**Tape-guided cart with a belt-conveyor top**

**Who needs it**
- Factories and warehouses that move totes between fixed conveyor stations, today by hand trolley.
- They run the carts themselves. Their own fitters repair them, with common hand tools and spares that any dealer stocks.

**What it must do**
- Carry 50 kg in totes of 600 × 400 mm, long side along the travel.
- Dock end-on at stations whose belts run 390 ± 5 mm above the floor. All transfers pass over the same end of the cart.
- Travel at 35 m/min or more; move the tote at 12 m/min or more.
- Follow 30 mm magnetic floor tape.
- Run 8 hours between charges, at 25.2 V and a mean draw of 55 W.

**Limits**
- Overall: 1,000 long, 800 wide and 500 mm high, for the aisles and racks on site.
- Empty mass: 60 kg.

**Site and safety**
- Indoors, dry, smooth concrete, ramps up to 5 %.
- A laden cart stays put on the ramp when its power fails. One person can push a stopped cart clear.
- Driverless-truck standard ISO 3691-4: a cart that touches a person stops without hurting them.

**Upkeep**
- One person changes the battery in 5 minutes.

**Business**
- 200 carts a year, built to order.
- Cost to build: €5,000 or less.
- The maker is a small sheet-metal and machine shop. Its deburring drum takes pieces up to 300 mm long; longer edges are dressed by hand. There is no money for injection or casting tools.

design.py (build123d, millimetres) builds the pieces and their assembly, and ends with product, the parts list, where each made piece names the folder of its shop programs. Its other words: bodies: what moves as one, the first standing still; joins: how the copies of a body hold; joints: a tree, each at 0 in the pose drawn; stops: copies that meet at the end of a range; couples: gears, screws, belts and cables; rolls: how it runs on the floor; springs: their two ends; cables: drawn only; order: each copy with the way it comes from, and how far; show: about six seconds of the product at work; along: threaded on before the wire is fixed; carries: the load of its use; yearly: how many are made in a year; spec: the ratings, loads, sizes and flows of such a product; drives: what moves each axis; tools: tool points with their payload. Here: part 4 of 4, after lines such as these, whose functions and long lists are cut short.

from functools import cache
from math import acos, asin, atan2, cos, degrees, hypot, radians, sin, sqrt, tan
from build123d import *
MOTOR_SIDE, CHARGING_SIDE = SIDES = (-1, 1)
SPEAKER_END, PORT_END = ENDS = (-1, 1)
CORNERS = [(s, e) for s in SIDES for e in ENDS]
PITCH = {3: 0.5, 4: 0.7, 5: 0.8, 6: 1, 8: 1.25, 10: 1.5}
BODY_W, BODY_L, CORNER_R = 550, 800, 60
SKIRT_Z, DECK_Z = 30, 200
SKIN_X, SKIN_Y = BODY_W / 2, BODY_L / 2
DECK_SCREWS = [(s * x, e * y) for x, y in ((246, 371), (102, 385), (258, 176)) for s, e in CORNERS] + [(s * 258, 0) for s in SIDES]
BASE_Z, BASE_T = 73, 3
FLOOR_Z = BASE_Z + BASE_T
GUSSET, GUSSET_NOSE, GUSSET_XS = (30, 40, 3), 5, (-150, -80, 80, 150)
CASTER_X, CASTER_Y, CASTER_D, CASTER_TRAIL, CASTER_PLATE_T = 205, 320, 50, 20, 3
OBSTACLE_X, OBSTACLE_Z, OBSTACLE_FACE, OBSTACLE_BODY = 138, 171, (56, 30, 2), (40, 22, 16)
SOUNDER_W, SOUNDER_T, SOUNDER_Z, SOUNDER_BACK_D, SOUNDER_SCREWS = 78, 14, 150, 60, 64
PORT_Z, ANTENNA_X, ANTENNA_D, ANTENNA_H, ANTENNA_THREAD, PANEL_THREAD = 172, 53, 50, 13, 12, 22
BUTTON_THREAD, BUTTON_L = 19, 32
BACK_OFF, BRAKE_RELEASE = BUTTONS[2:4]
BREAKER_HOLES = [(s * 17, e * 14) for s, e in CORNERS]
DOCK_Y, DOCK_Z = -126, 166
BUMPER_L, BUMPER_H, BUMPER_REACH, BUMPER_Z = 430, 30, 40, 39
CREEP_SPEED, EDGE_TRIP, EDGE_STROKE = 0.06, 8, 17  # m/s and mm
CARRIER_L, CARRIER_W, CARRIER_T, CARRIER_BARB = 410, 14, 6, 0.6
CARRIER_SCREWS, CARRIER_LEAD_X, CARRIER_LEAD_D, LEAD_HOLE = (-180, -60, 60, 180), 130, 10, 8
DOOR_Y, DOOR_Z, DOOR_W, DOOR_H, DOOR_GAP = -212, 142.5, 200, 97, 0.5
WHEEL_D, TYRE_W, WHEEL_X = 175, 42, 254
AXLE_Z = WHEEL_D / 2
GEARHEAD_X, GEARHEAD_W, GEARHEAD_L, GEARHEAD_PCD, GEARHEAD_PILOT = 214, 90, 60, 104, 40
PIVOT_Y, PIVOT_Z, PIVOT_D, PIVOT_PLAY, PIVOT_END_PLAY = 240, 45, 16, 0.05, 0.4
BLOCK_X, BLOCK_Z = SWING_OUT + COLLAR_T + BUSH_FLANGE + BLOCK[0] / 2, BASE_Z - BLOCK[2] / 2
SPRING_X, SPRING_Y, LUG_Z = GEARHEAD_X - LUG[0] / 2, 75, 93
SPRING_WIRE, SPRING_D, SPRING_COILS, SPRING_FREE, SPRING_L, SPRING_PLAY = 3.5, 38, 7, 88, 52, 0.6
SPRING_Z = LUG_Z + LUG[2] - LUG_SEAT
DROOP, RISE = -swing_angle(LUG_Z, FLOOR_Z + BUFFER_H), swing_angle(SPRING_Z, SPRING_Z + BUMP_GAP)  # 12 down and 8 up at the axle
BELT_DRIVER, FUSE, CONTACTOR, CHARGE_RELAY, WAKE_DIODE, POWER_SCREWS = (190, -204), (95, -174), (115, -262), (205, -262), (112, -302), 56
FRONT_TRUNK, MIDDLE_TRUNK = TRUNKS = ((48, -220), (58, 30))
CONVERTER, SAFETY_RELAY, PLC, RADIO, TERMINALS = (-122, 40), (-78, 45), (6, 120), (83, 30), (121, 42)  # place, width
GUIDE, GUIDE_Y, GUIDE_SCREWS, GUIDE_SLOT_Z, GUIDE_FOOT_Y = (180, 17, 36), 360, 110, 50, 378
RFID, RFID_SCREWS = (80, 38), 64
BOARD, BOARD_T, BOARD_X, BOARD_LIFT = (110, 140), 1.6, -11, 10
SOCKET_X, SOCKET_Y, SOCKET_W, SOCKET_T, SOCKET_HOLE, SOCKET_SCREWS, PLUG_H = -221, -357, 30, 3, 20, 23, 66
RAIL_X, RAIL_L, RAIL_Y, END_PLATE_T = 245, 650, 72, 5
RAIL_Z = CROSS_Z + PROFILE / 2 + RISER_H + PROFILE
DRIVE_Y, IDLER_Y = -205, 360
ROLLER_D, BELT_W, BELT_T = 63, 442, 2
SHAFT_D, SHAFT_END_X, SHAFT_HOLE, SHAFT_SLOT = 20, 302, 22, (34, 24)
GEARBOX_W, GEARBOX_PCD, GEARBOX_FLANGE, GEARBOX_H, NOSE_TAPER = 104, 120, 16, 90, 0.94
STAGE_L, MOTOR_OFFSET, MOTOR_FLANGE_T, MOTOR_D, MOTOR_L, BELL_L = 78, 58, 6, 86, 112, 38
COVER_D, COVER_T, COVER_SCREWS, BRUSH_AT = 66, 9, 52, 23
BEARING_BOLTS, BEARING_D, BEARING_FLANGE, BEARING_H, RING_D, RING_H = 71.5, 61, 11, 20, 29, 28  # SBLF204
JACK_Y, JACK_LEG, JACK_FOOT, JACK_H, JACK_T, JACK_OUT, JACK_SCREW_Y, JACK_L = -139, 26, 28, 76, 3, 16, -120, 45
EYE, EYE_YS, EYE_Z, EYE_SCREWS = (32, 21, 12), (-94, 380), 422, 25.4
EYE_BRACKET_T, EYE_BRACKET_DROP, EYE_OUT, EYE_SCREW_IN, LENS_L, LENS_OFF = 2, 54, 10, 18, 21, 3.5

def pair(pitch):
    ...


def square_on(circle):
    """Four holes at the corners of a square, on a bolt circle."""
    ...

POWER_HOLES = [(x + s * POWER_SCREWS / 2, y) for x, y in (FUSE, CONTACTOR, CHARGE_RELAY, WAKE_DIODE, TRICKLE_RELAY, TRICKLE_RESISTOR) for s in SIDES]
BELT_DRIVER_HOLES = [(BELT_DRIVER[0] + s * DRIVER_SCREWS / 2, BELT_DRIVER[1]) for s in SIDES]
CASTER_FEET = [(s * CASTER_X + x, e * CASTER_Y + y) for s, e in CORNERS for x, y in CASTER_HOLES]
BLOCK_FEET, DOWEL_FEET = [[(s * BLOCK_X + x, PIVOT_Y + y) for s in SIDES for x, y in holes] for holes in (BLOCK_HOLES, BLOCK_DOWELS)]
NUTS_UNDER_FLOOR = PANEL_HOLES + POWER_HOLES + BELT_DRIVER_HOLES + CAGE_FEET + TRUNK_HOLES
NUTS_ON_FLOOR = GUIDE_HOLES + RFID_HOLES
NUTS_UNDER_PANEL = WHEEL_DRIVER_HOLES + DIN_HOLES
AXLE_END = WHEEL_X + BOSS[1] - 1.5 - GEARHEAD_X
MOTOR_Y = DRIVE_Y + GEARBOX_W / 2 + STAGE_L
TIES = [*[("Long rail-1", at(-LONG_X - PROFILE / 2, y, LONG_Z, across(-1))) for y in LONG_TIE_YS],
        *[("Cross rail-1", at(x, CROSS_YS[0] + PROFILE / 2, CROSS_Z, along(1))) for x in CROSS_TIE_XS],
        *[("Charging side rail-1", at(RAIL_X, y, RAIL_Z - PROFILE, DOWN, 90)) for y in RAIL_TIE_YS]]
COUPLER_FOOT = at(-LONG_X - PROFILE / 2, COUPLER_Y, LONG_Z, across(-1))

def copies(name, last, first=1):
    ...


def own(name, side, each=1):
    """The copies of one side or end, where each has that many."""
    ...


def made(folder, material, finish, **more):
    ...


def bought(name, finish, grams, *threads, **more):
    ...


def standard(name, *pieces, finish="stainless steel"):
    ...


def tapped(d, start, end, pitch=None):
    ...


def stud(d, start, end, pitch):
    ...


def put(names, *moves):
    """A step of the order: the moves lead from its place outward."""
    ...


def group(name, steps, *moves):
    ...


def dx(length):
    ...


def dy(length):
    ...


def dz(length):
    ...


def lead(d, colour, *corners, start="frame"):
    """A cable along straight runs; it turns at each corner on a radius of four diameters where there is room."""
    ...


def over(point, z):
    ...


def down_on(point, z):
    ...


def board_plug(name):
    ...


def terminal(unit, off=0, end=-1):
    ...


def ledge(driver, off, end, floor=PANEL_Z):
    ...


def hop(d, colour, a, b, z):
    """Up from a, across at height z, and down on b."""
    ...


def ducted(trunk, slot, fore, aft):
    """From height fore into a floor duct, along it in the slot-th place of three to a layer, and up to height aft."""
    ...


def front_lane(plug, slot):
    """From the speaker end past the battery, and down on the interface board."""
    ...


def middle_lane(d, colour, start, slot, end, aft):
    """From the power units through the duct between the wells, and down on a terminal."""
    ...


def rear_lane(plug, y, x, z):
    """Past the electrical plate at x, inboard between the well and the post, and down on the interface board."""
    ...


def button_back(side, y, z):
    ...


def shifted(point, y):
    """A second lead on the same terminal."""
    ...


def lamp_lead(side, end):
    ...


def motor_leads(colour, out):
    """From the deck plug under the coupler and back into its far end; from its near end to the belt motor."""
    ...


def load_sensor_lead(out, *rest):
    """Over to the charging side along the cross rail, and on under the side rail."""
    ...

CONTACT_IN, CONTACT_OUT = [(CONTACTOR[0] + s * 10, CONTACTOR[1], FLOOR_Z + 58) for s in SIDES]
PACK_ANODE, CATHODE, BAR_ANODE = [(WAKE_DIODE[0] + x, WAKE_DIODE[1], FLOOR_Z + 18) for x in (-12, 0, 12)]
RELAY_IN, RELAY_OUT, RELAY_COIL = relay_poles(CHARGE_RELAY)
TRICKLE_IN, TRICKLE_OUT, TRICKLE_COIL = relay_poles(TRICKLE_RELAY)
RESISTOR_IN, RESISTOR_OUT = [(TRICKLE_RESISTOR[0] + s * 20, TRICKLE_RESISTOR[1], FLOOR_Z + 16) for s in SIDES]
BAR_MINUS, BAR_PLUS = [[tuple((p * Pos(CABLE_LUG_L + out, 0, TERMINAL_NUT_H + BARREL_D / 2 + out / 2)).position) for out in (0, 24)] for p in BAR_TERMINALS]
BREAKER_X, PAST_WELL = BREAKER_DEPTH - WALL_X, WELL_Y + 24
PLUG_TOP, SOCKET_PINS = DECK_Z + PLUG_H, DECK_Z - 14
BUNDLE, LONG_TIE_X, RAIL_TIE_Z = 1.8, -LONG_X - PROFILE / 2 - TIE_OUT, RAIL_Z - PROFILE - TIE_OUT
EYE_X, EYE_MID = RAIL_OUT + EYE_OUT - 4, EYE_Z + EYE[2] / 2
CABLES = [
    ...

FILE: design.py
    lead(3, "red", button_back(*BRAKE_RELEASE), *rear_lane("release", BRAKE_RELEASE[1], 190, BRAKE_RELEASE[2])),
    lead(3, "yellow", (CARRIER_LEAD_X, SKIN_Y + CARRIER_T + 2, BUMPER_Z), (CARRIER_LEAD_X, 381, BUMPER_Z), (112, 380, BUMPER_Z + 10), (112, 380, 150),
         (SAFETY_RELAY[0] + 6, 372, 150), *down_on(terminal(SAFETY_RELAY, 6, 1), 150)),
    middle_lane(3, "yellow", [(-CARRIER_LEAD_X, -SKIN_Y - CARRIER_T - 2, BUMPER_Z), (-CARRIER_LEAD_X, -381, BUMPER_Z), (-112, -380, BUMPER_Z + 10), (-112, -380, 96),
                              *ducted(FRONT_TRUNK, 8, 96, 116)[:2], (FRONT_TRUNK[0] + 5, -190, 95), (FRONT_TRUNK[0] + 5, -164, 116)], 7, terminal(SAFETY_RELAY, 9), 144),
    lead(4, "red", *BAR_PLUS, *down_on(RELAY_IN, BAR_PLUS[0][2])),
    hop(4, "red", RELAY_OUT, CONTACT_IN, 156),
    middle_lane(4, "black", BAR_MINUS, 8, terminal(TERMINALS, -8), 162),
    hop(4, "red", shifted(RELAY_IN, -5), BAR_ANODE, 128),
    hop(4, "red", CONTACT_IN, PACK_ANODE, 150),
    middle_lane(4, "red", [CATHODE, over(CATHODE, 166)], 13, terminal(CONVERTER, -12), 188),
    hop(4, "red", shifted(RELAY_IN, 5), TRICKLE_IN, 132),
    hop(4, "red", TRICKLE_OUT, RESISTOR_IN, 127),
    hop(4, "red", RESISTOR_OUT, shifted(RELAY_OUT, 5), 138),
    *[lead(3, "grey", coil, over(coil, z), (MIDDLE_TRUNK[0], -PAST_WELL, z), *down_on(shifted(board_plug("relays"), y), z))
      for coil, y, z in ((RELAY_COIL, -3, 135), (TRICKLE_COIL, 3, 140))],
    lead(3, "black", (SKIN_X - 30, DOCK_Y, DOCK_Z), (200, DOCK_Y, DOCK_Z), (MIDDLE_TRUNK[0], -PAST_WELL, 130), *down_on(board_plug("dock"), 130)),
    *[lead(4, "black", (s * OBSTACLE_X, OBSTACLE_BODY[2] - SKIN_Y, OBSTACLE_Z), (s * OBSTACLE_X, -358, OBSTACLE_Z), (s * OBSTACLE_X, -358, 94),
           *front_lane(f"obstacle {2 + s}", 4 + s)) for s in SIDES],
    *[lead(4, "black", (s * OBSTACLE_X, SKIN_Y - OBSTACLE_BODY[2], OBSTACLE_Z), (s * OBSTACLE_X, 368, OBSTACLE_Z), (s * 172, 350, 150),
           *rear_lane(f"obstacle {3 + s}", 300, s * 172, 114)) for s in SIDES],
    lead(3, "grey", (0, 24 - SKIN_Y, SOUNDER_Z), (0, -356, SOUNDER_Z), (0, -356, 104), *front_lane("sounder", 6)),
    *[lamp_lead(*c) for c in CORNERS],
    lead(4, "black", (-GUIDE[0] / 2, -GUIDE_Y + 8, 48), (-108, -GUIDE_Y + 8, 48), (-108, -376, 48), (-108, -376, 92), *front_lane("guide 1", 4)),
    lead(4, "black", (GUIDE[0] / 2, GUIDE_Y - 8, 48), (108, GUIDE_Y - 8, 48), (108, 376, 48), (108, 376, 120), *rear_lane("guide 2", 376, 178, 120)),
    lead(4, "black", (RFID[0] / 2, DOOR_Y, BASE_Z - 12), (70, DOOR_Y, BASE_Z - 12), (70, DOOR_Y, 118), (FRONT_TRUNK[0], -200, 118), (FRONT_TRUNK[0], -176, 100),
         *front_lane("rfid", 10)[2:]),
    lead(5, "black", *down_on(ledge(BELT_DRIVER, -40, -1, FLOOR_Z), 116)[::-1], (151, -290, 112), (110, -364, 83), (-180, -364, 83), (-180, -354, 164),
         *down_on((SOCKET_X + 3, SOCKET_Y + 3, SOCKET_PINS), 164)),
    lead(4, "black", *down_on((SOCKET_X - 3, SOCKET_Y - 3, SOCKET_PINS), 160)[::-1], (-186, -360, 160), (-186, -360, 90), *front_lane("load", 1)),
    *motor_leads("red", 1),
    *motor_leads("#2b7fd0", -1),
    load_sensor_lead(-1, (RAIL_X + BUNDLE, -94, RAIL_TIE_Z), *[(EYE_X, y, z) for y, z in ((-66, 308), (-30, 320), (-9, 355), (-20, 392), (-52, 421))],
                     (EYE_X, EYE_YS[0] + EYE[0] / 2, EYE_MID)),
    load_sensor_lead(1, (RAIL_X - BUNDLE, 284, RAIL_TIE_Z), (273, 300, 306), (273, 312, 378), (EYE_X, 332, 414), (EYE_X, EYE_YS[1] - EYE[0] / 2, EYE_MID)),
]

WHITE, ALU, ZINC, STEEL = "#eeeeea paint", "aluminium", "zinc steel", "stainless steel"
BLACK, GREY = "black plastic", "#b9bcc0 plastic"
S235, DC01, AL_BAR, AL_SHEET, AL_PROFILE = "mild steel S235", "steel DC01", "aluminium 6061-T6", "aluminium 5052-H32", "aluminium 6063-T6"
WHEEL_UNIT = "geared brushless motor 24 V 100 W 3000 rpm, 40:1, with Hall sensors, encoder and spring-applied brake 0.3 N m"
BELT_UNIT = "right-angle geared DC motor 24 V 120 W 1800 rpm, 25:1, hollow shaft 17, suppressed"
CASTER_UNIT = "swivel caster 50 x 20, polyurethane, 60 kg"
BEARING_UNIT = "flange bearing SBLF204"
OBSTACLE_UNIT = "ultrasonic obstacle sensor 24 V RS-485, self-checking, with a fail-safe clear-field contact"
LOAD_UNIT = "photoelectric sensor 24 V"
BREAKER_UNIT = "circuit breaker switch 1-pole 25 A DC, non-polarised, with panel bracket"
SOCKET_UNIT = "round connector 7-pin 15 A, flange socket with plug and dust cap"

PIECES = {
    "Base plate": made("base_plate", S235, WHITE),
    "Front shell": made("front_shell", DC01, WHITE),
    "Rear shell": made("rear_shell", DC01, WHITE),
    "Deck rim": made("deck_rim", S235, WHITE),
    "Cross tube": made("cross_tube", S235, WHITE),
    "Stringer": made("stringer", S235, WHITE),
    "Outrigger": made("outrigger", S235, WHITE),
    "Skirt gusset": made("skirt_gusset", S235, WHITE),
    "Battery runner": made("battery_runner", S235, WHITE),
    "Deck post": made("deck_post", S235, WHITE),
    "Peg post": made("peg_post", S235, WHITE),
    "Wheel box": made("wheel_box", DC01, WHITE),
    "Wheel box end": made("wheel_box_end", DC01, WHITE),
    "Arch liner": made("arch_liner", DC01, WHITE),
    "Stop pocket": made("stop_pocket", DC01, WHITE),
    "Door strip": made("door_strip", S235, WHITE),
    "Corner window": made("corner_window", "acrylic", "#b9b2a0 plastic"),
    "Deck": made("deck", AL_SHEET, "#0c0c0e paint"),
    "Battery door": made("battery_door", DC01, WHITE),
    "Door pull": made("door_pull", "PA12", "#6b5d48 plastic"),
    "Battery pad": made("battery_pad", "foam", "black foam"),
    "Battery cage": made("battery_cage", AL_SHEET, ALU),
    "Bumper carrier": made("bumper_carrier", AL_PROFILE, ALU),
    "Lamp bracket": made("lamp_bracket", AL_SHEET, ALU),
    "Lamp board": made("lamp_board", "FR4", "white plastic"),
    "Interface board": made("interface_board", "FR4", "green plastic"),
    "Electrical plate": made("electrical_plate", AL_SHEET, ALU),
    "Guide bracket": made("guide_bracket", AL_SHEET, ALU),
    "Charging block": made("charging_block", "acetal (POM)", "#14b45a plastic"),
    "Charging bar": made("charging_bar", "copper", "copper"),
    "Pivot block": made("pivot_block", AL_BAR, ALU),
    "Swing plate": made("swing_plate", "structural steel S355", ZINC),
    "Pivot pin": made("pivot_pin", "steel C45", "blackened steel"),

    "Spring lug": made("spring_lug", AL_BAR, ALU),
    "Spring post": made("spring_post", "free-cutting steel 11SMnPb30", ZINC),
    **{f"{use} buffer": made("droop_buffer", "rubber NR", "black rubber") for use in ("Droop", "Bump")},
    "Suspension spring": made("suspension_spring", "spring steel", "blackened steel"),
    "Spring cap": made("spring_cap", AL_BAR, ALU),
    "Wheel hub": made("wheel_hub", AL_BAR, ALU),
    "Tyre": made("tyre", "rubber NR", "black rubber"),
    "Hub washer": made("hub_washer", AL_BAR, ALU),
    "Standoff": made("standoff", AL_BAR, "polished aluminium"),
    "Rear standoff": made("rear_standoff", AL_BAR, "polished aluminium"),
    "Long rail": made("long_rail", AL_PROFILE, ALU),
    "Cross rail": made("cross_rail", AL_PROFILE, ALU),
    "Riser block": made("riser_block", "acetal (POM)", BLACK),
    "Motor side rail": made("motor_side_rail", AL_PROFILE, ALU),
    "Charging side rail": made("charging_side_rail", AL_PROFILE, ALU),
    "End plate": made("end_plate", AL_SHEET, ALU),
    "Tension plate": made("tension_plate", AL_SHEET, ALU),
    "Tension block": made("tension_block", AL_BAR, ALU),
    "Bed bar": made("bed_bar", AL_PROFILE, ALU),
    "Slider bed": made("slider_bed", "galvanised steel DX51D", ZINC),
    "Roller tube": made("roller_tube", AL_PROFILE, ALU),
    "Roller disc": made("roller_disc", AL_BAR, ALU),
    "Drive shaft": made("drive_shaft", "steel C45", "blackened steel"),
    "Shaft retainer": made("shaft_retainer", "free-cutting steel 11SMnPb30", ZINC),
    "Idler shaft": made("idler_shaft", "steel C45", "blackened steel"),
    "Idler hub": made("idler_hub", AL_BAR, ALU),
    "Idler sleeve": made("idler_sleeve", "acetal (POM)", BLACK),
    "Motor bracket": made("motor_bracket", "stainless steel 304", STEEL),
    "Jack bracket": made("jack_bracket", "stainless steel 304", STEEL),
    "Load sensor bracket": made("load_sensor_bracket", "stainless steel 304", STEEL),

    "Wheel gearmotor": bought(WHEEL_UNIT, "#30343a paint", 2650, *[tapped(6, [x, y, 0], [x, y, -14]) for x, y in square_on(GEARHEAD_PCD)]),
    "Wheel axle": bought(WHEEL_UNIT, "steel", 130, tapped(6, [0, 0, AXLE_END], [0, 0, AXLE_END - 16])),
    "Belt gearbox": bought(BELT_UNIT, "#35587e paint", 2300,
                           *[tapped(3, [x, y, GEARBOX_H], [x, y, GEARBOX_H - 8]) for x, y in pair(COVER_SCREWS)],
                           *[tapped(8, [DRIVE_Y - MOTOR_Y, y, MOTOR_OFFSET + z], [DRIVE_Y - MOTOR_Y + 20, y, MOTOR_OFFSET + z]) for y, z in square_on(GEARBOX_PCD)]),
    "Gearbox hollow shaft": bought(BELT_UNIT, "steel", 320),
    "Belt motor flange": bought(BELT_UNIT, ALU, 170),
    "Belt motor": bought(BELT_UNIT, "#46566e paint", 2000),
    "Belt motor end bell": bought(BELT_UNIT, "#b8b6ae paint", 300),
    "Brush cap": bought(BELT_UNIT, BLACK, 3),
    "Shaft cover": bought("shaft cover 66 for a hollow-shaft gearbox", BLACK, 30),
    "Belt": bought("endless conveyor belt, PVC on polyester, 442 x 2 x 1328, with two K6 guide strips", "#0d6b38 plastic", 1410, material="rubber"),
    "Flange bearing housing": bought(BEARING_UNIT, "#55704a paint", 200),
    "Flange bearing outer ring": bought(BEARING_UNIT, "blackened steel", 70),
    "Flange bearing inner ring": bought(BEARING_UNIT, "steel", 60, tapped(5, [SHAFT_D / 2, 0, RING_H - 5], [RING_D / 2, 0, RING_H - 5]),
                                        tapped(5, [0, SHAFT_D / 2, RING_H - 5], [0, RING_D / 2, RING_H - 5])),
    "Idler bearing outer ring": {"bought": "BEARING 6003"},
    "Idler bearing inner ring": {"bought": "BEARING 6003"},
    "Caster plate": bought(CASTER_UNIT, ZINC, 100),
    "Caster fork": bought(CASTER_UNIT, ZINC, 90),
    "Caster wheel": bought(CASTER_UNIT, "#8c2a20 plastic", 50),
    "Pivot bush": bought("flanged bush 16 x 20 x 16, sintered bronze", "bronze", 14, material="sintered bronze"),
    "Wheel key": bought("parallel key DIN 6885 A 5 x 5 x 25", "steel", 5),
    "Drive key": bought("parallel key DIN 6885 A 5 x 5 x 40", "steel", 8),
    "Disc key": bought("parallel key DIN 6885 A 6 x 6 x 25", "steel", 7),
    "End cap": bought("end cap 40 x 40 for slotted profile", "#26272a plastic", 7, material="PA6"),
    "Tie block": bought("quarter-turn cable tie block for slot 8, with its tie", BLACK, 1.2, material="PA6"),
    "Motor lead coupler": bought("in-line wire connector, 2 poles 20 A, on a quarter-turn foot for slot 8", "#8f8c86 plastic", 12, material="PA6"),
    "Bumper": bought(f"safety edge 430 with end caps, 8k2, switching within {EDGE_TRIP} mm of a stroke of {EDGE_STROKE}", "#2c2c2e rubber", 260, material="rubber EPDM"),
    "Grommet": bought("grommet 16 x 12 for a 3 mm wall", "black rubber", 2, material="rubber EPDM"),
    "Bumper grommet": bought("sleeved grommet 8 x 4 for a 1.5 mm wall", "black rubber", 1, material="rubber EPDM"),
    "Motor lead grommet": bought("grommet 13 x 9 for a 1 mm wall", "black rubber", 1, material="rubber EPDM"),
    "Brake lead grommet": bought("grommet 8 x 4 for a 1 mm wall", "black rubber", 0.5, material="rubber EPDM"),
    "Battery": bought("lithium battery 25.2 V 20 Ah with BMS protection, thermistor, pull strap and drawer plug", "#23456e plastic", 3900),
    "Battery connector": bought("floating drawer connector, 2 x 45 A and 4 signal contacts", BLACK, 35),
    "Cable lug": bought("ring cable lug M5 for 4 mm2, tinned copper", "chrome", 2.5, material="copper"),
    "Terminal sleeve": bought("round brass spacer 10 x 5.3 x 8", "brass", 4, material="brass C360"),
    "Main fuse": bought("fuse holder with MIDI fuse 30 A", BLACK, 50),
    "Contactor": bought("DC contactor 50 A, coil 24 V with suppressor, and a mirror contact", BLACK, 190),
    **{f"{use} relay": bought("relay 30 A, coil 24 V", BLACK, 50) for use in ("Charge", "Trickle")},
    "Trickle resistor": bought("wirewound resistor 22 ohm 50 W in an aluminium housing", ALU, 35),
    "Wake-up diode": bought("double Schottky diode module 100 V 2 x 20 A, common cathode, with an insulated base", BLACK, 45),
    "Main breaker": bought(BREAKER_UNIT, "white plastic", 130, *[tapped(3, [x, y, 0], [x, y, -3]) for x, y in BREAKER_HOLES]),
    "Breaker toggle": bought(BREAKER_UNIT, "#2b6fc0 plastic", 2),
    "Wheel driver": bought("brushless motor driver 24 V (18 to 36) 15 A, RS-485, with a quick-stop input for each direction, "
                           f"monitored speed limit set to {CREEP_SPEED} m/s and sourcing brake output", "#202226 paint", 260),
    "Belt driver": bought("reversing DC motor driver 24 V (18 to 36) 15 A, RS-485, with quick-stop input", "#202226 paint", 260),
    "PLC": bought("PLC 24 V 5 W, 16 inputs, 8 outputs, RS-485 and Ethernet, with DIN clip", "#3c444c plastic", 420),
    "Safety relay": bought("configurable safety relay 24 V 3 W: two-channel stop and hold-to-run inputs, an 8k2 input for each edge, feedback input, "
                           "six safe outputs, with DIN clip", "#e6c619 plastic", 250),
    "Converter": bought("fused DC converter 24 V 60 W, from 18 to 36 volts, with DIN clip", GREY, 220),
    "Radio": bought("wireless client 24 V 3 W, with DIN clip", "#2a2c30 plastic", 180),
    "Terminal block": bought("terminal block 8 x 4 mm2 32 A, with DIN clip", GREY, 110),
    "DIN rail": bought("DIN rail TH35-7.5 x 300", ZINC, 100),
    "Cable duct": bought("slotted cable duct 28 x 30 x 300", GREY, 55, material="PVC"),
    "Floor duct": bought("slotted cable duct 20 x 30 x 200", GREY, 31, material="PVC"),
    "DIN end stop": bought("end stop 5 wide, with DIN clip", GREY, 7),
    "Guide sensor": bought("magnetic guide sensor 16 points 24 V RS-485", BLACK, 170,
                           *[tapped(4, [x, 0, GUIDE_SLOT_Z - SKIRT_Z], [x, -9, GUIDE_SLOT_Z - SKIRT_Z]) for x, _ in pair(GUIDE_SCREWS)]),
    "RFID reader": bought("RFID reader 24 V RS-485", "#1f7fb5 plastic", 200),
    "Obstacle sensor": bought(OBSTACLE_UNIT, "#c9c6bf plastic", 25),
    "Ultrasonic transducer": bought(OBSTACLE_UNIT, BLACK, 2),
    "Load sensor": bought(LOAD_UNIT, "#4aa3dc plastic", 18, *[tapped(3, [-EYE_SCREW_IN, y, -EYE[2] / 2], [-EYE_SCREW_IN, y, EYE[2] / 2]) for y, _ in pair(EYE_SCREWS)]),
    "Load sensor lens": bought(LOAD_UNIT, "#4a1620 plastic", 1),
    "Dock sensor": bought("infrared docking sensor M12 24 V", BLACK, 20, stud(ANTENNA_THREAD, 0, -30, 1)),
    "Sounder": bought("voice sounder 24 V 3 W", "#8f97a6 plastic", 130, *[tapped(4, [x, y, 0], [x, y, 9]) for x, y in square_on(SOUNDER_SCREWS * sqrt(2))]),
    "Stop button": bought("emergency stop button 22, head 40, two NC contacts", "#e3122f plastic", 45, stud(PANEL_THREAD, 0, -40, 1)),
    "Push button": bought("push button switch 19, 24 V", STEEL, 22, stud(BUTTON_THREAD, 0, -BUTTON_L, 1)),
    "Back-off button": bought("push button switch 19, 24 V, momentary, two NO contacts", STEEL, 22, stud(BUTTON_THREAD, 0, -BUTTON_L, 1)),
    "Brake release socket": bought("panel socket 19, 4-pin 3 A, with bridging plug", BLACK, 22, stud(BUTTON_THREAD, 0, -BUTTON_L, 1)),
    "Antenna": bought("puck antenna 2.4 GHz, M12", BLACK, 35, stud(ANTENNA_THREAD, 0, -14, 1)),
    "Service socket": bought("Ethernet panel socket 22 with rubber cap", BLACK, 20, stud(PANEL_THREAD, 0, -26, 1)),
    "Panel nut M12": bought("panel nut M12 x 1", STEEL, 4, tapped(ANTENNA_THREAD, [0, 0, 0], [0, 0, 4], 1)),
    "Panel nut M19": bought("panel nut M19 x 1", STEEL, 3, tapped(BUTTON_THREAD, [0, 0, 0], [0, 0, 3], 1)),
    "Panel nut M22": bought("panel nut M22 x 1", STEEL, 8, tapped(PANEL_THREAD, [0, 0, 0], [0, 0, 4], 1)),
    "Deck socket": bought(SOCKET_UNIT, "chrome", 35, stud(PANEL_THREAD, 16, 6, 1)),
    "Deck plug": bought(SOCKET_UNIT, "#3a3835 plastic", 55, tapped(PANEL_THREAD, [0, 0, 7], [0, 0, 16], 1)),
    "Dust cap": bought(SOCKET_UNIT, "chrome", 14),
    **{f"{use} spacer": bought("hexagon spacer M3 x 10, male and female", "brass", 2, stud(3, 0, -6, 0.5), tapped(3, [0, 0, BOARD_LIFT], [0, 0, 2]))
       for use in ("Board", "Lamp")},
    "Jack screw": bought("socket screw M6 x 45, threaded to the head", STEEL, 10, stud(6, 0, -JACK_L, PITCH[6])),
    "Motor bracket shim": bought("shim washer 6.4 x 18, chosen to fit", STEEL, 1.7),
    "Pivot washer": bought("washer ISO 7093 M8", ZINC, 6),
    "Bump washer": bought("thick washer DIN 6340 M8", ZINC, 11),
    **{f"{use} slot nut": bought(f"T-slot nut M{d} for slot 8", ZINC, 2 * d, tapped(d, [0, 0, -1], [0, 0, -11]))
       for use, d in (("Cross rail", 8), ("Riser", 8), ("Bearing", 8), ("Motor bracket", 6), ("Jack bracket", 6), ("Load sensor", 6))},
    **standard("ISO7380 M3x6", "Door screw, thread lock", "Breaker screw, thread lock", "Board screw",
               "Deck socket screw", "Shaft cover screw", "Lamp board screw", "Lamp bracket screw"),
    **standard("ISO7380 M3x10", "Obstacle sensor screw", "Battery connector screw"),
    **standard("ISO7380 M3x10", "Load sensor screw", finish="blackened steel"),
    **standard("ISO4762 M4x8", "Cage screw, thread lock", "Bumper screw, thread lock", "Sounder screw", "Guide sensor screw",
               "Guide bracket screw, thread lock", "Rail and duct screw", "Floor duct screw"),
    **standard("ISO4762 M4x10", "Electrical plate screw, thread lock", "Wheel driver screw", "Power unit screw"),
    **standard("ISO4762 M4x25", "RFID screw"),
    **standard("ISO10642 M4x8", "Deck screw", finish="blackened steel"),
    **standard("ISO7380 M5x8", "Blanking screw", "Bed screw, thread lock", finish="blackened steel"),
    **standard("ISO10642 M5x20", "Charging bar screw", finish="brass"),
    **standard("ISO10642 M5x30", "Terminal screw", finish="brass"),
    **standard("ISO4762 M5x16", "Charging block screw", finish="blackened steel"),
    **standard("ISO4762 M5x20", "Lug screw, thread lock"),
    **standard("ISO4762 M5x40", "Bed bar screw"),
    **standard("ISO4026 M5x5", "Bearing set screw", "Disc set screw, thread lock", finish="blackened steel"),
    **standard("ISO4026 M8x20", "Peg screw, thread lock"),
    **standard("ISO2338 6x14", "Pivot dowel", finish="steel"),
    **standard("ISO4762 M6x12", "Caster screw, thread lock", "Motor bracket screw, thread lock", "Jack bracket screw, thread lock"),
    **standard("ISO4762 M6x20", "Gearhead screw, thread lock", "Spring post screw, thread lock"),
    **standard("ISO4762 M6x45", "Pivot block screw, thread lock"),
    **standard("ISO7380 M6x12", "Load sensor bracket screw, thread lock"),
    **standard("ISO7380 M8x16", "Pivot screw, thread lock"),
    **standard("ISO10642 M8x20", "Swing plate screw, thread lock"),
    **standard("ISO10642 M6x20", "Hub screw, thread lock", finish="blackened steel"),
    **standard("ISO4762 M8x20", "End plate screw", "Bearing screw, thread lock"),
    **standard("ISO10642 M8x25", "Shaft screw, thread lock"),
    **standard("ISO4762 M8x20", "Belt motor screw", finish="blackened steel"),
    **standard("ISO4762 M8x30", "Gearbox screw"),
    **standard("ISO4762 M8x35", "Cross rail screw"),
    **standard("ISO4762 M8x40", "Rear standoff screw"),
    **standard("ISO4762 M8x55", "Riser screw"),
    **standard("ISO4762 M8x65", "Long rail screw"),
    **standard("ISO4017 M10x40", "Tension bolt, thread lock"),
    **standard("ISO7089 M10", "Tension washer"),
    **standard("ISO4032 M6", "Jack nut"),
    **standard("ISO4032 M5", "Terminal nut", finish="brass"),
    **standard("ISO10511 M3", "Obstacle sensor nut", "Battery connector nut"),
    **standard("ISO7040 M5", "Charging bar nut", "Charging block nut", "Terminal lock nut"),
    **standard("CLINCH M4", "Plate clinch nut", finish=ZINC),
    **standard("CLINCH M4", "Floor clinch nut", "Rim clinch nut", finish="steel"),  # unplated: they are coated with the body
    **standard("CLINCH M6", "Caster clinch nut", "Pivot clinch nut", finish="steel"),
    **standard("ISO7040 M8", "Gearbox nut", "Preload nut", "Bump washer nut"),
}

BODIES, JOINTS = {"frame": ["Base plate-1"]}, []
for k, s in enumerate(SIDES, 1):
    BODIES[f"swing {k}"] = [f"{n}-{k}" for n in ("Swing plate", "Pivot pin", "Spring lug", "Wheel gearmotor", "Pivot washer", "Pivot screw, thread lock",
                                                 "Shaft retainer", "Swing plate screw, thread lock")]
    BODIES[f"swing {k}"] += own("Gearhead screw, thread lock", s, 4) + own("Lug screw, thread lock", s, 2)
    BODIES[f"wheel {k}"] = [f"{n}-{k}" for n in ("Wheel axle", "Wheel key", "Wheel hub", "Tyre", "Hub washer", "Hub screw, thread lock")]
    JOINTS += [{"name": f"suspension {k}", "type": "hinge", "on": "frame", "moves": f"swing {k}", "at": [s * BLOCK_X, PIVOT_Y, PIVOT_Z],
                "axis": [-1, 0, 0], "range": [-DROOP, RISE]},
               {"name": f"drive wheel {k}", "type": "hinge", "on": f"swing {k}", "moves": f"wheel {k}", "at": [s * WHEEL_X, 0, AXLE_Z], "axis": [1, 0, 0]}]
for k, (s, e) in enumerate(CORNERS, 1):
    BODIES[f"caster fork {k}"], BODIES[f"caster wheel {k}"] = [f"Caster fork-{k}"], [f"Caster wheel-{k}"]
    JOINTS += [{"name": f"caster swivel {k}", "type": "hinge", "on": "frame", "moves": f"caster fork {k}",
                "at": [s * CASTER_X, e * CASTER_Y, BASE_Z - 10], "axis": [0, 0, 1]},
               {"name": f"caster wheel {k}", "type": "hinge", "on": f"caster fork {k}", "moves": f"caster wheel {k}",
                "at": [s * CASTER_X, e * CASTER_Y + CASTER_TRAIL, CASTER_D / 2], "axis": [1, 0, 0]}]
BODIES["drive roller"] = ["Roller tube-1", "Drive shaft-1", "Drive key-1", "Gearbox hollow shaft-1", "Shaft retainer-3", "Shaft screw, thread lock-1",
                          *copies("Flange bearing inner ring", 2), *copies("Roller disc", 2), *copies("Bearing set screw", 4),
                          *copies("Disc key", 2), *copies("Disc set screw, thread lock", 2)]
BODIES["idler"] = ["Roller tube-2", *copies("Idler hub", 2), *copies("Idler bearing outer ring", 2)]
JOINTS += [{"name": name, "type": "hinge", "on": "frame", "moves": name, "at": [0, y, RAIL_Z], "axis": [1, 0, 0]}
           for name, y in (("drive roller", DRIVE_Y), ("idler", IDLER_Y))]

SHELLS = ["Front shell-1", "Rear shell-1"]
DIN_UNITS = ["DIN end stop-1", "Converter-1", "Safety relay-1", "PLC-1", "Radio-1", "Terminal block-1", "DIN end stop-2"]
FLOOR_NUTS = copies("Floor clinch nut", len(NUTS_UNDER_FLOOR + NUTS_ON_FLOOR))
M6_NUTS = copies("Caster clinch nut", len(CASTER_FEET)) + copies("Pivot clinch nut", len(BLOCK_FEET))
RIM_NUTS, WELL_GROMMETS = copies("Rim clinch nut", len(DECK_SCREWS)), ("Motor lead grommet", "Brake lead grommet")
PANEL_NUTS, GUSSETS = copies("Plate clinch nut", len(NUTS_UNDER_PANEL)), copies("Skirt gusset", 2 * len(GUSSET_XS))
RAILS = ["Motor side rail-1", "Charging side rail-1"]
JOINS = [
    # TIG: stitches inside the shell, those of the rim from below so that the deck lies flat; the two butt seams are ground flush
    *[["Base plate-1", shell, "weld"] for shell in SHELLS],
    *[["Base plate-1", copy, "weld"] for name in ("Cross tube", "Stringer", "Battery runner", "Deck post", "Peg post", "Wheel box", "Wheel box end")
      for copy in copies(name, 2)],
    *[[shell, other, "weld"] for shell in SHELLS for other in ("Deck rim-1", *copies("Arch liner", 2))],
    *[[f"Wheel box-{k}", other, "weld"] for k, s in enumerate(SIDES, 1) for other in (SHELLS[s < 0], f"Wheel box end-{k}")],
    *[[f"Wheel box end-{k}", SHELLS[s > 0], "weld"] for k, s in enumerate(SIDES, 1)],
    [*SHELLS, "weld"],
    *[[stringer, tube, "weld"] for stringer in copies("Stringer", 2) for tube in copies("Cross tube", 2)],
    *[[outrigger, other, "weld"] for outrigger in copies("Outrigger", 2) for other in ("Base plate-1", "Cross tube-2")],
    *[[gusset, other, "weld"] for e in ENDS for gusset in own("Skirt gusset", e, len(GUSSET_XS)) for other in ("Base plate-1", SHELLS[e > 0])],
    *[[SHELLS[1], pocket, "weld"] for pocket in copies("Stop pocket", 2)],
    *[[SHELLS[0], strip, "weld"] for strip in copies("Door strip", 2)],
    *[[f"Corner window-{k}", SHELLS[e > 0], "glue"] for k, (s, e) in enumerate(CORNERS, 1)],  # elastic adhesive
    ["Door pull-1", "Battery door-1", "glue"], ["Battery pad-1", "Door pull-1", "glue"], ["Battery pad-2", "Battery cage-1", "glue"],
    *[[f"Tyre-{k}", f"Wheel hub-{k}", "overmould"] for k in (1, 2)],
    *[[buffer, "Base plate-1", "glue"] for buffer in copies("Droop buffer", 2)],
    *[[f"Bump buffer-{k}", f"Bump washer-{k}", "glue"] for k in (1, 2)],
    *[[nut, sheet, "press"] for sheet, nuts in (("Base plate-1", FLOOR_NUTS + M6_NUTS), ("Deck rim-1", RIM_NUTS), ("Electrical plate-1", PANEL_NUTS)) for nut in nuts],
    *[[part, f"Pivot block-{k}", "press"] for k, s in enumerate(SIDES, 1) for part in own("Pivot bush", s, 2) + own("Pivot dowel", s, 2)],
    *[[disc, "Roller tube-1", "press"] for disc in copies("Roller disc", 2)],
    *[[f"Idler hub-{k}", other, "press"] for k in (1, 2) for other in ("Roller tube-2", f"Idler bearing outer ring-{k}")],
    *[[f"End cap-{k}", rail, "press"] for k, rail in enumerate(2 * copies("Long rail", 2) + 2 * copies("Cross rail", 2), 1)],
    *[[f"Bumper-{k}", f"Bumper carrier-{k}", "snap"] for k in (1, 2)],
    *[[grommet, "Base plate-1", "snap"] for grommet in copies("Grommet", 3)],
    *[[grommet, shell, "snap"] for grommet, shell in zip(copies("Bumper grommet", 2), SHELLS)],
    *[[f"{grommet}-{k}", f"Wheel box-{k}", "snap"] for grommet in WELL_GROMMETS for k in (1, 2)],
    *[[unit, "DIN rail-1", "clamp"] for unit in DIN_UNITS],
    *[[f"Tie block-{k}", rail, "clamp"] for k, (rail, _) in enumerate(TIES, 1)],
    ["Motor lead coupler-1", "Long rail-1", "clamp"],
]


def weld_body():
    yield put("Base plate-1")
    yield put(FLOOR_NUTS[:len(NUTS_UNDER_FLOOR)], dz(-10))
    yield put(FLOOR_NUTS[len(NUTS_UNDER_FLOOR):] + M6_NUTS, dz(10))
    yield put(copies("Cross tube", 2), dz(-50))
    yield put(copies("Stringer", 2) + copies("Outrigger", 2), dz(-50))
    yield put(copies("Battery runner", 2) + copies("Deck post", 2) + copies("Peg post", 2), dz(40))
    for shell in SHELLS:
        yield put(shell, dz(200))
    yield put(copies("Arch liner", 2) + GUSSETS, dz(-200))
    for s in SIDES:
        yield put(own("Stop pocket", s), dx(-30 * s), dz(100))
    yield put(copies("Door strip", 2), dx(10), dz(130))
    for wall in ("Wheel box", "Wheel box end"):
        yield put(copies(wall, 2), dz(140))
    yield from group("rim", [put("Deck rim-1"), put(RIM_NUTS, dz(-10))], dz(30))


def fit_shell():
    for k, (s, e) in enumerate(CORNERS, 1):
        yield put(f"Corner window-{k}", (-35 * s, -30 * e, 0), dz(100))
    for e in ENDS:
        yield put(own("Bumper grommet", e), dy(-12 * e), dz(-40))
        yield put(own("Bumper carrier", e), dy(20 * e))
        yield put(own("Bumper screw, thread lock", e, 4), dy(-14 * e), dz(-40))
        yield put(own("Bumper", e), dy(30 * e))
    for k, (s, e) in enumerate(CORNERS, 1):
        out = (20 * s, 20 * e, 0)
        spacers, screws = copies("Lamp spacer", 2 * k, 2 * k - 1), copies("Lamp board screw", 2 * k, 2 * k - 1)
        yield from group(f"lamp {k}", [put(f"Lamp bracket-{k}"), put(spacers, out), put(f"Lamp board-{k}", out), put(screws, out)],
                         dz(8), (-32 * s, -32 * e, 0), dz(130))
    yield put(copies("Lamp bracket screw", 8), dz(-60))
    for e in ENDS:
        for k in range(2 + e, 4 + e):
            yield put([f"Obstacle sensor-{k}", *copies("Ultrasonic transducer", 2 * k, 2 * k - 1)], dy(30 * e))
        yield put(own("Obstacle sensor screw", e, 4), dy(20 * e))
        yield put(own("Obstacle sensor nut", e, 4), dy(-32 * e), dz(60))
    yield put("Sounder-1", dy(-40))
    yield put(copies("Sounder screw", 4), dy(36), dz(100))
    yield put([*copies("Antenna", 2), "Service socket-1"], dy(40))
    yield put([*copies("Panel nut M12", 2), "Panel nut M22-3"], dy(-36), dz(60))
    for s, device in zip(SIDES, ("Back-off button-1", "Brake release socket-1")):
        yield put([*own("Stop button", s), *own("Push button", s, 2), device], dx(80 * s))
        yield put(own("Panel nut M22", s) + own("Panel nut M19", s, 3), dx(-45 * s), dz(110))
    yield put(["Main breaker-1", "Breaker toggle-1"], dx(40), dz(100))
    yield put(copies("Breaker screw, thread lock", 4), dx(-20))
    yield put("Dock sensor-1", dx(40))
    yield put("Panel nut M12-3", dx(-40), dz(60))
    yield from group("charging contacts", [
        put("Charging block-1"), put(copies("Charging bar", 2), dx(20)), put(copies("Charging bar screw", 4) + copies("Terminal screw", 2), dx(30)),
        put(copies("Terminal sleeve", 2), dx(-30)), put(copies("Charging bar nut", 4) + copies("Terminal nut", 2), dx(-30))], dx(30))
    yield put(copies("Charging block screw", 2), dx(30))
    for piece in ("Charging block nut", "Cable lug", "Terminal lock nut"):
        yield put(copies(piece, 2), dx(-36), dz(90))


def fit_underside():
    yield put(copies("Grommet", 3), dz(14))
    for e in ENDS:
        yield from group(f"guide sensor {1 + (e > 0)}", [put(own("Guide bracket", e)), put(own("Guide sensor", e), dy(-30 * e)),
                                                         put(own("Guide sensor screw", e, 2), dy(40 * e))], dz(-60))
    yield put(copies("Guide bracket screw, thread lock", 4), dz(-60))
    yield put("RFID reader-1", dz(-60))
    yield put(copies("RFID screw", 4), dz(-60))
    for k in range(1, 5):
        yield put([f"Caster plate-{k}", f"Caster fork-{k}", f"Caster wheel-{k}"], dz(-80))
    yield put(copies("Caster screw, thread lock", 16), dz(-80))


def fit_drives():
    for k, s in enumerate(SIDES, 1):
        outer, inner = own("Pivot bush", s, 2)
        out, back = dx(70 * s), dx(-70 * s)
        yield put([f"{grommet}-{k}" for grommet in WELL_GROMMETS], dx(-20 * s), dz(60))
        yield from group(f"wheel drive {k}", [
            put(f"Swing plate-{k}"), put(f"Pivot pin-{k}", out), put(f"Shaft retainer-{k}", back), put(f"Swing plate screw, thread lock-{k}", back),
            *group(f"pivot {k}", [put(f"Pivot block-{k}"), put(outer, out), put(inner, back), put(own("Pivot dowel", s, 2), dz(20))], out),
            put(f"Pivot washer-{k}", out), put(f"Pivot screw, thread lock-{k}", out),
            put([f"Wheel gearmotor-{k}", f"Wheel axle-{k}"], back), put(own("Gearhead screw, thread lock", s, 4), out), put(f"Wheel key-{k}", dy(12 * s), out)],
            dz(-130))
        yield put(own("Pivot block screw, thread lock", s, 4), dz(-70))
        yield put(f"Droop buffer-{k}", dz(130))
        yield put(f"Spring lug-{k}", dz(110))
        yield put(own("Lug screw, thread lock", s, 2), dx(80 * s))
        yield put(f"Spring post-{k}", dz(130))
        yield put(f"Spring post screw, thread lock-{k}", dz(-60))
        yield from group(f"bump stop {k}", [put(f"Bump washer-{k}"), put(f"Bump buffer-{k}", dz(-20))], dz(100))
        for piece in ("Bump washer nut", "Suspension spring", "Spring cap", "Preload nut"):
            yield put(f"{piece}-{k}", dz(100))
        yield from group(f"wheel {k}", [put(f"Wheel hub-{k}"), put(f"Tyre-{k}", back)], out)
        yield put(f"Hub washer-{k}", out)
        yield put(f"Hub screw, thread lock-{k}", out)


def fit_electrics():
    yield from group("electrical plate", [
        put("Electrical plate-1"), put(PANEL_NUTS, dz(-10)), put(["DIN rail-1", "Cable duct-1", *copies("Wheel driver", 2)], dz(50)),
        put(copies("Rail and duct screw", 4) + copies("Wheel driver screw", 4), dz(50)), *[put(unit, dx(320)) for unit in DIN_UNITS]], dz(140))
    yield put(copies("Electrical plate screw, thread lock", 4), dz(140))
    yield from group("battery cage", [put("Battery cage-1"), put("Battery connector-1", dx(20)), put(copies("Battery connector screw", 2), dx(-20)),
                                      put(copies("Battery connector nut", 2), dx(20)), put("Battery pad-2", dx(-20))], dz(140))
    yield put(["Main fuse-1", "Contactor-1", "Charge relay-1", "Wake-up diode-1", "Trickle relay-1", "Trickle resistor-1", "Belt driver-1", *copies("Floor duct", 2)], dz(140))
    yield put(copies("Power unit screw", len(POWER_HOLES + BELT_DRIVER_HOLES)) + copies("Cage screw, thread lock", 4) + copies("Floor duct screw", 4), dz(140))
    yield put(copies("Board spacer", 4), dz(140))
    yield put("Interface board-1", dz(140))
    yield put(copies("Board screw", 4), dz(140))
    yield put("Battery-1", dx(-320))
    yield from group("door", [put("Battery door-1"), put("Door pull-1", dx(20)), put("Battery pad-1", dx(20))], dx(-40))
    yield put(copies("Door screw, thread lock", 4), dx(-20))
    yield put("Deck-1", dz(30))
    yield put(copies("Deck screw", len(DECK_SCREWS)) + copies("Blanking screw", 4), dz(30))
    yield put("Deck socket-1", dz(30))
    yield put(copies("Deck socket screw", 4), dz(30))
    yield put("Dust cap-1", dz(30))
    yield put("Deck plug-1", dz(40))


def build_conveyor():
    """The belt is endless: to change it on the cart, the charging side rail comes off with its bearing and riser blocks."""
    yield from group("bed", [put("Slider bed-1"), put(copies("Bed bar", 4), dz(-40)), *[put(own("Bed screw, thread lock", e, 3), dy(20 * e)) for e in ENDS]])
    rails = {s: [put(RAILS[s > 0]), put(own("Tension block", s), dy(70)), put(own("Riser slot nut", s, 2)[0], dy(-80))] for s in SIDES}
    rails[MOTOR_SIDE] += [put(["Motor bracket slot nut-2", "Motor bracket slot nut-4"], dy(600)),
                          put(["Motor bracket slot nut-1", "Motor bracket slot nut-3"], dy(-40))]
    rails[CHARGING_SIDE] += [put(copies("Jack bracket slot nut", 2), dy(560)), put(copies("Load sensor slot nut", 2), dy(560))]
    for s in SIDES:
        rails[s] += [put(own("Bearing slot nut", s, 2), dy(-120)), put(own("Riser slot nut", s, 2)[1], dy(80))]
    yield from group("motor side rail", rails[MOTOR_SIDE], dx(-40))
    yield put(own("Bed bar screw", MOTOR_SIDE, 4), dx(-60))
    yield from group("drive roller", [
        put("Drive shaft-1"), put(copies("Disc key", 2), dy(-20)), put("Roller disc-1", dx(-210)), put("Roller tube-1", dx(530)), put("Roller disc-2", dx(120)),
        put(copies("Disc set screw, thread lock", 2), dy(-30))], dx(640))
    hubs = [group(f"idler hub {k}", [put(f"Idler hub-{k}"), put([f"Idler bearing {ring}-{k}" for ring in ("outer ring", "inner ring")], dx(-30 * s))], dx(50 * s))
            for k, s in enumerate(SIDES, 1)]
    yield from group("idler", [put("Roller tube-2"), *hubs[0], put("Idler shaft-1", dx(490)), *hubs[1],
                               put("Idler sleeve-1", dx(-30)), put("Idler sleeve-2", dx(30))], dx(490))
    yield put("Belt-1", dx(540))
    yield from group("charging side rail", rails[CHARGING_SIDE], dx(100))
    yield put(own("Bed bar screw", CHARGING_SIDE, 4), dx(60))
    for e, plate in zip(ENDS, ("End plate", "Tension plate")):
        yield put(copies(plate, 2), dy(20 * e))
        yield put(own("End plate screw", e, 4), dy(40 * e))
    yield put(copies("Tension washer", 2), dy(20))
    yield put(copies("Tension bolt, thread lock", 2), dy(60))
    for k, s in enumerate(SIDES, 1):
        level, upright = own("Bearing set screw", s, 2)
        yield put([f"Flange bearing {piece}-{k}" for piece in ("housing", "outer ring", "inner ring")], dx(130 * s))
        yield put(own("Bearing screw, thread lock", s, 2), dx(50 * s))
        yield put(level, dy(30 * s))
        yield put(upright, dz(40))
    yield from group("jack", [put("Jack bracket-1"), put("Jack screw-1", dy(60)), put("Jack nut-1", dy(-50))], dx(40))
    yield put(copies("Jack bracket screw, thread lock", 2), dx(40))
    for k, e in enumerate(ENDS, 1):
        yield from group(f"load sensor {k}", [put(f"Load sensor bracket-{k}"), put([f"Load sensor-{k}", f"Load sensor lens-{k}"], dz(20)),
                                              put(own("Load sensor screw", e, 2), dz(-60))], dx(40))
    yield put(copies("Load sensor bracket screw, thread lock", 2), dx(30))
    yield put("Motor bracket-1", dx(-170))
    yield put(copies("Motor bracket screw, thread lock", 2), dz(40))
    yield put(copies("Motor bracket shim", 2), dx(40))
    yield put(copies("Motor bracket screw, thread lock", 4, 3), dz(-40))
    yield put("Drive key-1", dy(-70))
    yield put(["Belt gearbox-1", "Gearbox hollow shaft-1", "Belt motor flange-1", "Belt motor-1", "Belt motor end bell-1", *copies("Brush cap", 2)], dx(-110))
    yield put(copies("Belt motor screw", 4), dy(190))
    yield put(copies("Gearbox screw", 4), dx(-120))
    yield put(copies("Gearbox nut", 2), dx(14), dy(120))
    yield put(copies("Gearbox nut", 4, 3), dx(14), dy(-40))
    for piece in ("Shaft retainer-3", "Shaft screw, thread lock-1", "Shaft cover-1", copies("Shaft cover screw", 2)):
        yield put(piece, dx(-40))
    yield from group("subframe", list(build_subframe()), dz(-60))
    yield put(copies("Riser screw", 4), dz(-70))


def build_subframe():
    yield put("Cross rail-1")
    for k, s in enumerate(SIDES, 1):
        front, rear = own("Cross rail slot nut", s, 2)
        yield from group(f"long rail {k}", [put(f"Long rail-{k}"), put(front, dy(-220)), put(rear, dy(40)),
                                            put(f"Rear standoff-{k}", dz(-30)), put(own("Rear standoff screw", s, 2), dz(60)),
                                            *[put(f"End cap-{k + 1 + e}", dy(20 * e)) for e in ENDS]], dz(-30))
    yield put("Cross rail-2", dz(30))
    yield put(copies("Cross rail screw", 4), dz(60))
    for s in SIDES:
        yield put(copies("End cap", 7 + s, 6 + s), dx(20 * s))
    yield put(copies("Riser block", 4), dz(30))


def fit_top():
    """Two screws from above and two from the sides free the conveyor, with the cart on its wheels."""
    yield put(copies("Standoff", 2), dz(30))
    yield from group("conveyor", list(build_conveyor()), dz(120))
    yield put(copies("Long rail screw", 2), dz(90))
    for s in SIDES:
        yield put(own("Peg screw, thread lock", s), dx(130 * s))
    for copy, place in [*zip(copies("Tie block", len(TIES)), [p for _, p in TIES]), ("Motor lead coupler-1", COUPLER_FOOT)]:
        face = Plane(place)
        yield {**put(copy, tuple(face.z_dir * 12)), "turn": {"at": list(face.origin), "axis": list(face.z_dir), "angle": 90}}


ORDER = [*weld_body(), *fit_shell(), *fit_underside(), *fit_drives(), *fit_electrics(), *fit_top()]

product = {
    "name": "Tape-guided AGV mobile robot with belt conveyor",
    "yearly": 200,
    "pieces": PIECES,
    "bodies": BODIES,
    "joins": JOINS,
    "joints": JOINTS,
    "stops": [stop for k in (1, 2) for stop in ({"joint": f"suspension {k}", "at": -DROOP, "between": [f"Spring lug-{k}", f"Droop buffer-{k}"]},
                                                 {"joint": f"suspension {k}", "at": RISE, "between": [f"Spring lug-{k}", f"Bump buffer-{k}"]})],
    "springs": [{"copy": f"Suspension spring-{k}", "from": [f"swing {k}", [s * SPRING_X, SPRING_Y, SPRING_Z]], "to": ["frame", [s * SPRING_X, SPRING_Y, SPRING_Z + SPRING_L]]}
                for k, s in enumerate(SIDES, 1)],
    "couples": [{"follows": "idler", "drive": "drive roller", "between": ["Roller tube-2", "Roller tube-1"], "belt": "Belt-1"}],
    "rolls": {"along": [0, -1, 0], "wheels": [[f"drive wheel {k}", f"Tyre-{k}"] for k in (1, 2)] + [[f"caster wheel {k}", f"Caster wheel-{k}"] for k in range(1, 5)]},
    # Wheels: 0.32 N m x 40 x 0.8, at 75 rpm or 41 m/min; each brake holds 12 N m. Belt: 0.64 N m x 25 x 0.75, at 72 rpm or 15 m/min.
    "drives": [*[{"joint": f"drive wheel {k}", "by": [f"Wheel gearmotor-{k}", f"Wheel axle-{k}"], "rated": 10, "peak": 20, "speed": 450, "brake": True} for k in (1, 2)],
               {"joint": "drive roller", "by": ["Belt gearbox-1", "Gearbox hollow shaft-1"], "rated": 12, "peak": 24, "speed": 432}],
    "tools": [{"on": "Belt-1", "at": [0, RAIL_Y, RAIL_Z + ROLLER_D / 2 + BELT_T], "payload_kg": 50}],
    "carries": [{"on": ["Slider bed-1"], "newtons": 490}],
    "cables": CABLES,
    "order": ORDER,
    "show": [{"move": {"roll": 500}, "seconds": 1.5}, {"light": True, "seconds": 0.4}, {"move": {"drive roller": 640}, "seconds": 1.5, "steady": True},
             {"move": {"drive roller": 0}, "seconds": 1.5, "steady": True}, {"move": {"roll": 0}, "seconds": 1.5}],
    # 55 W is an estimate of the mean over a shift.
    "spec": {"grams": 60000, "size": [None, BODY_L + 2 * BUMPER_REACH, EYE_Z + EYE[2]], "volts": 25.2, "watts": 55, "run_hours": 8},
}
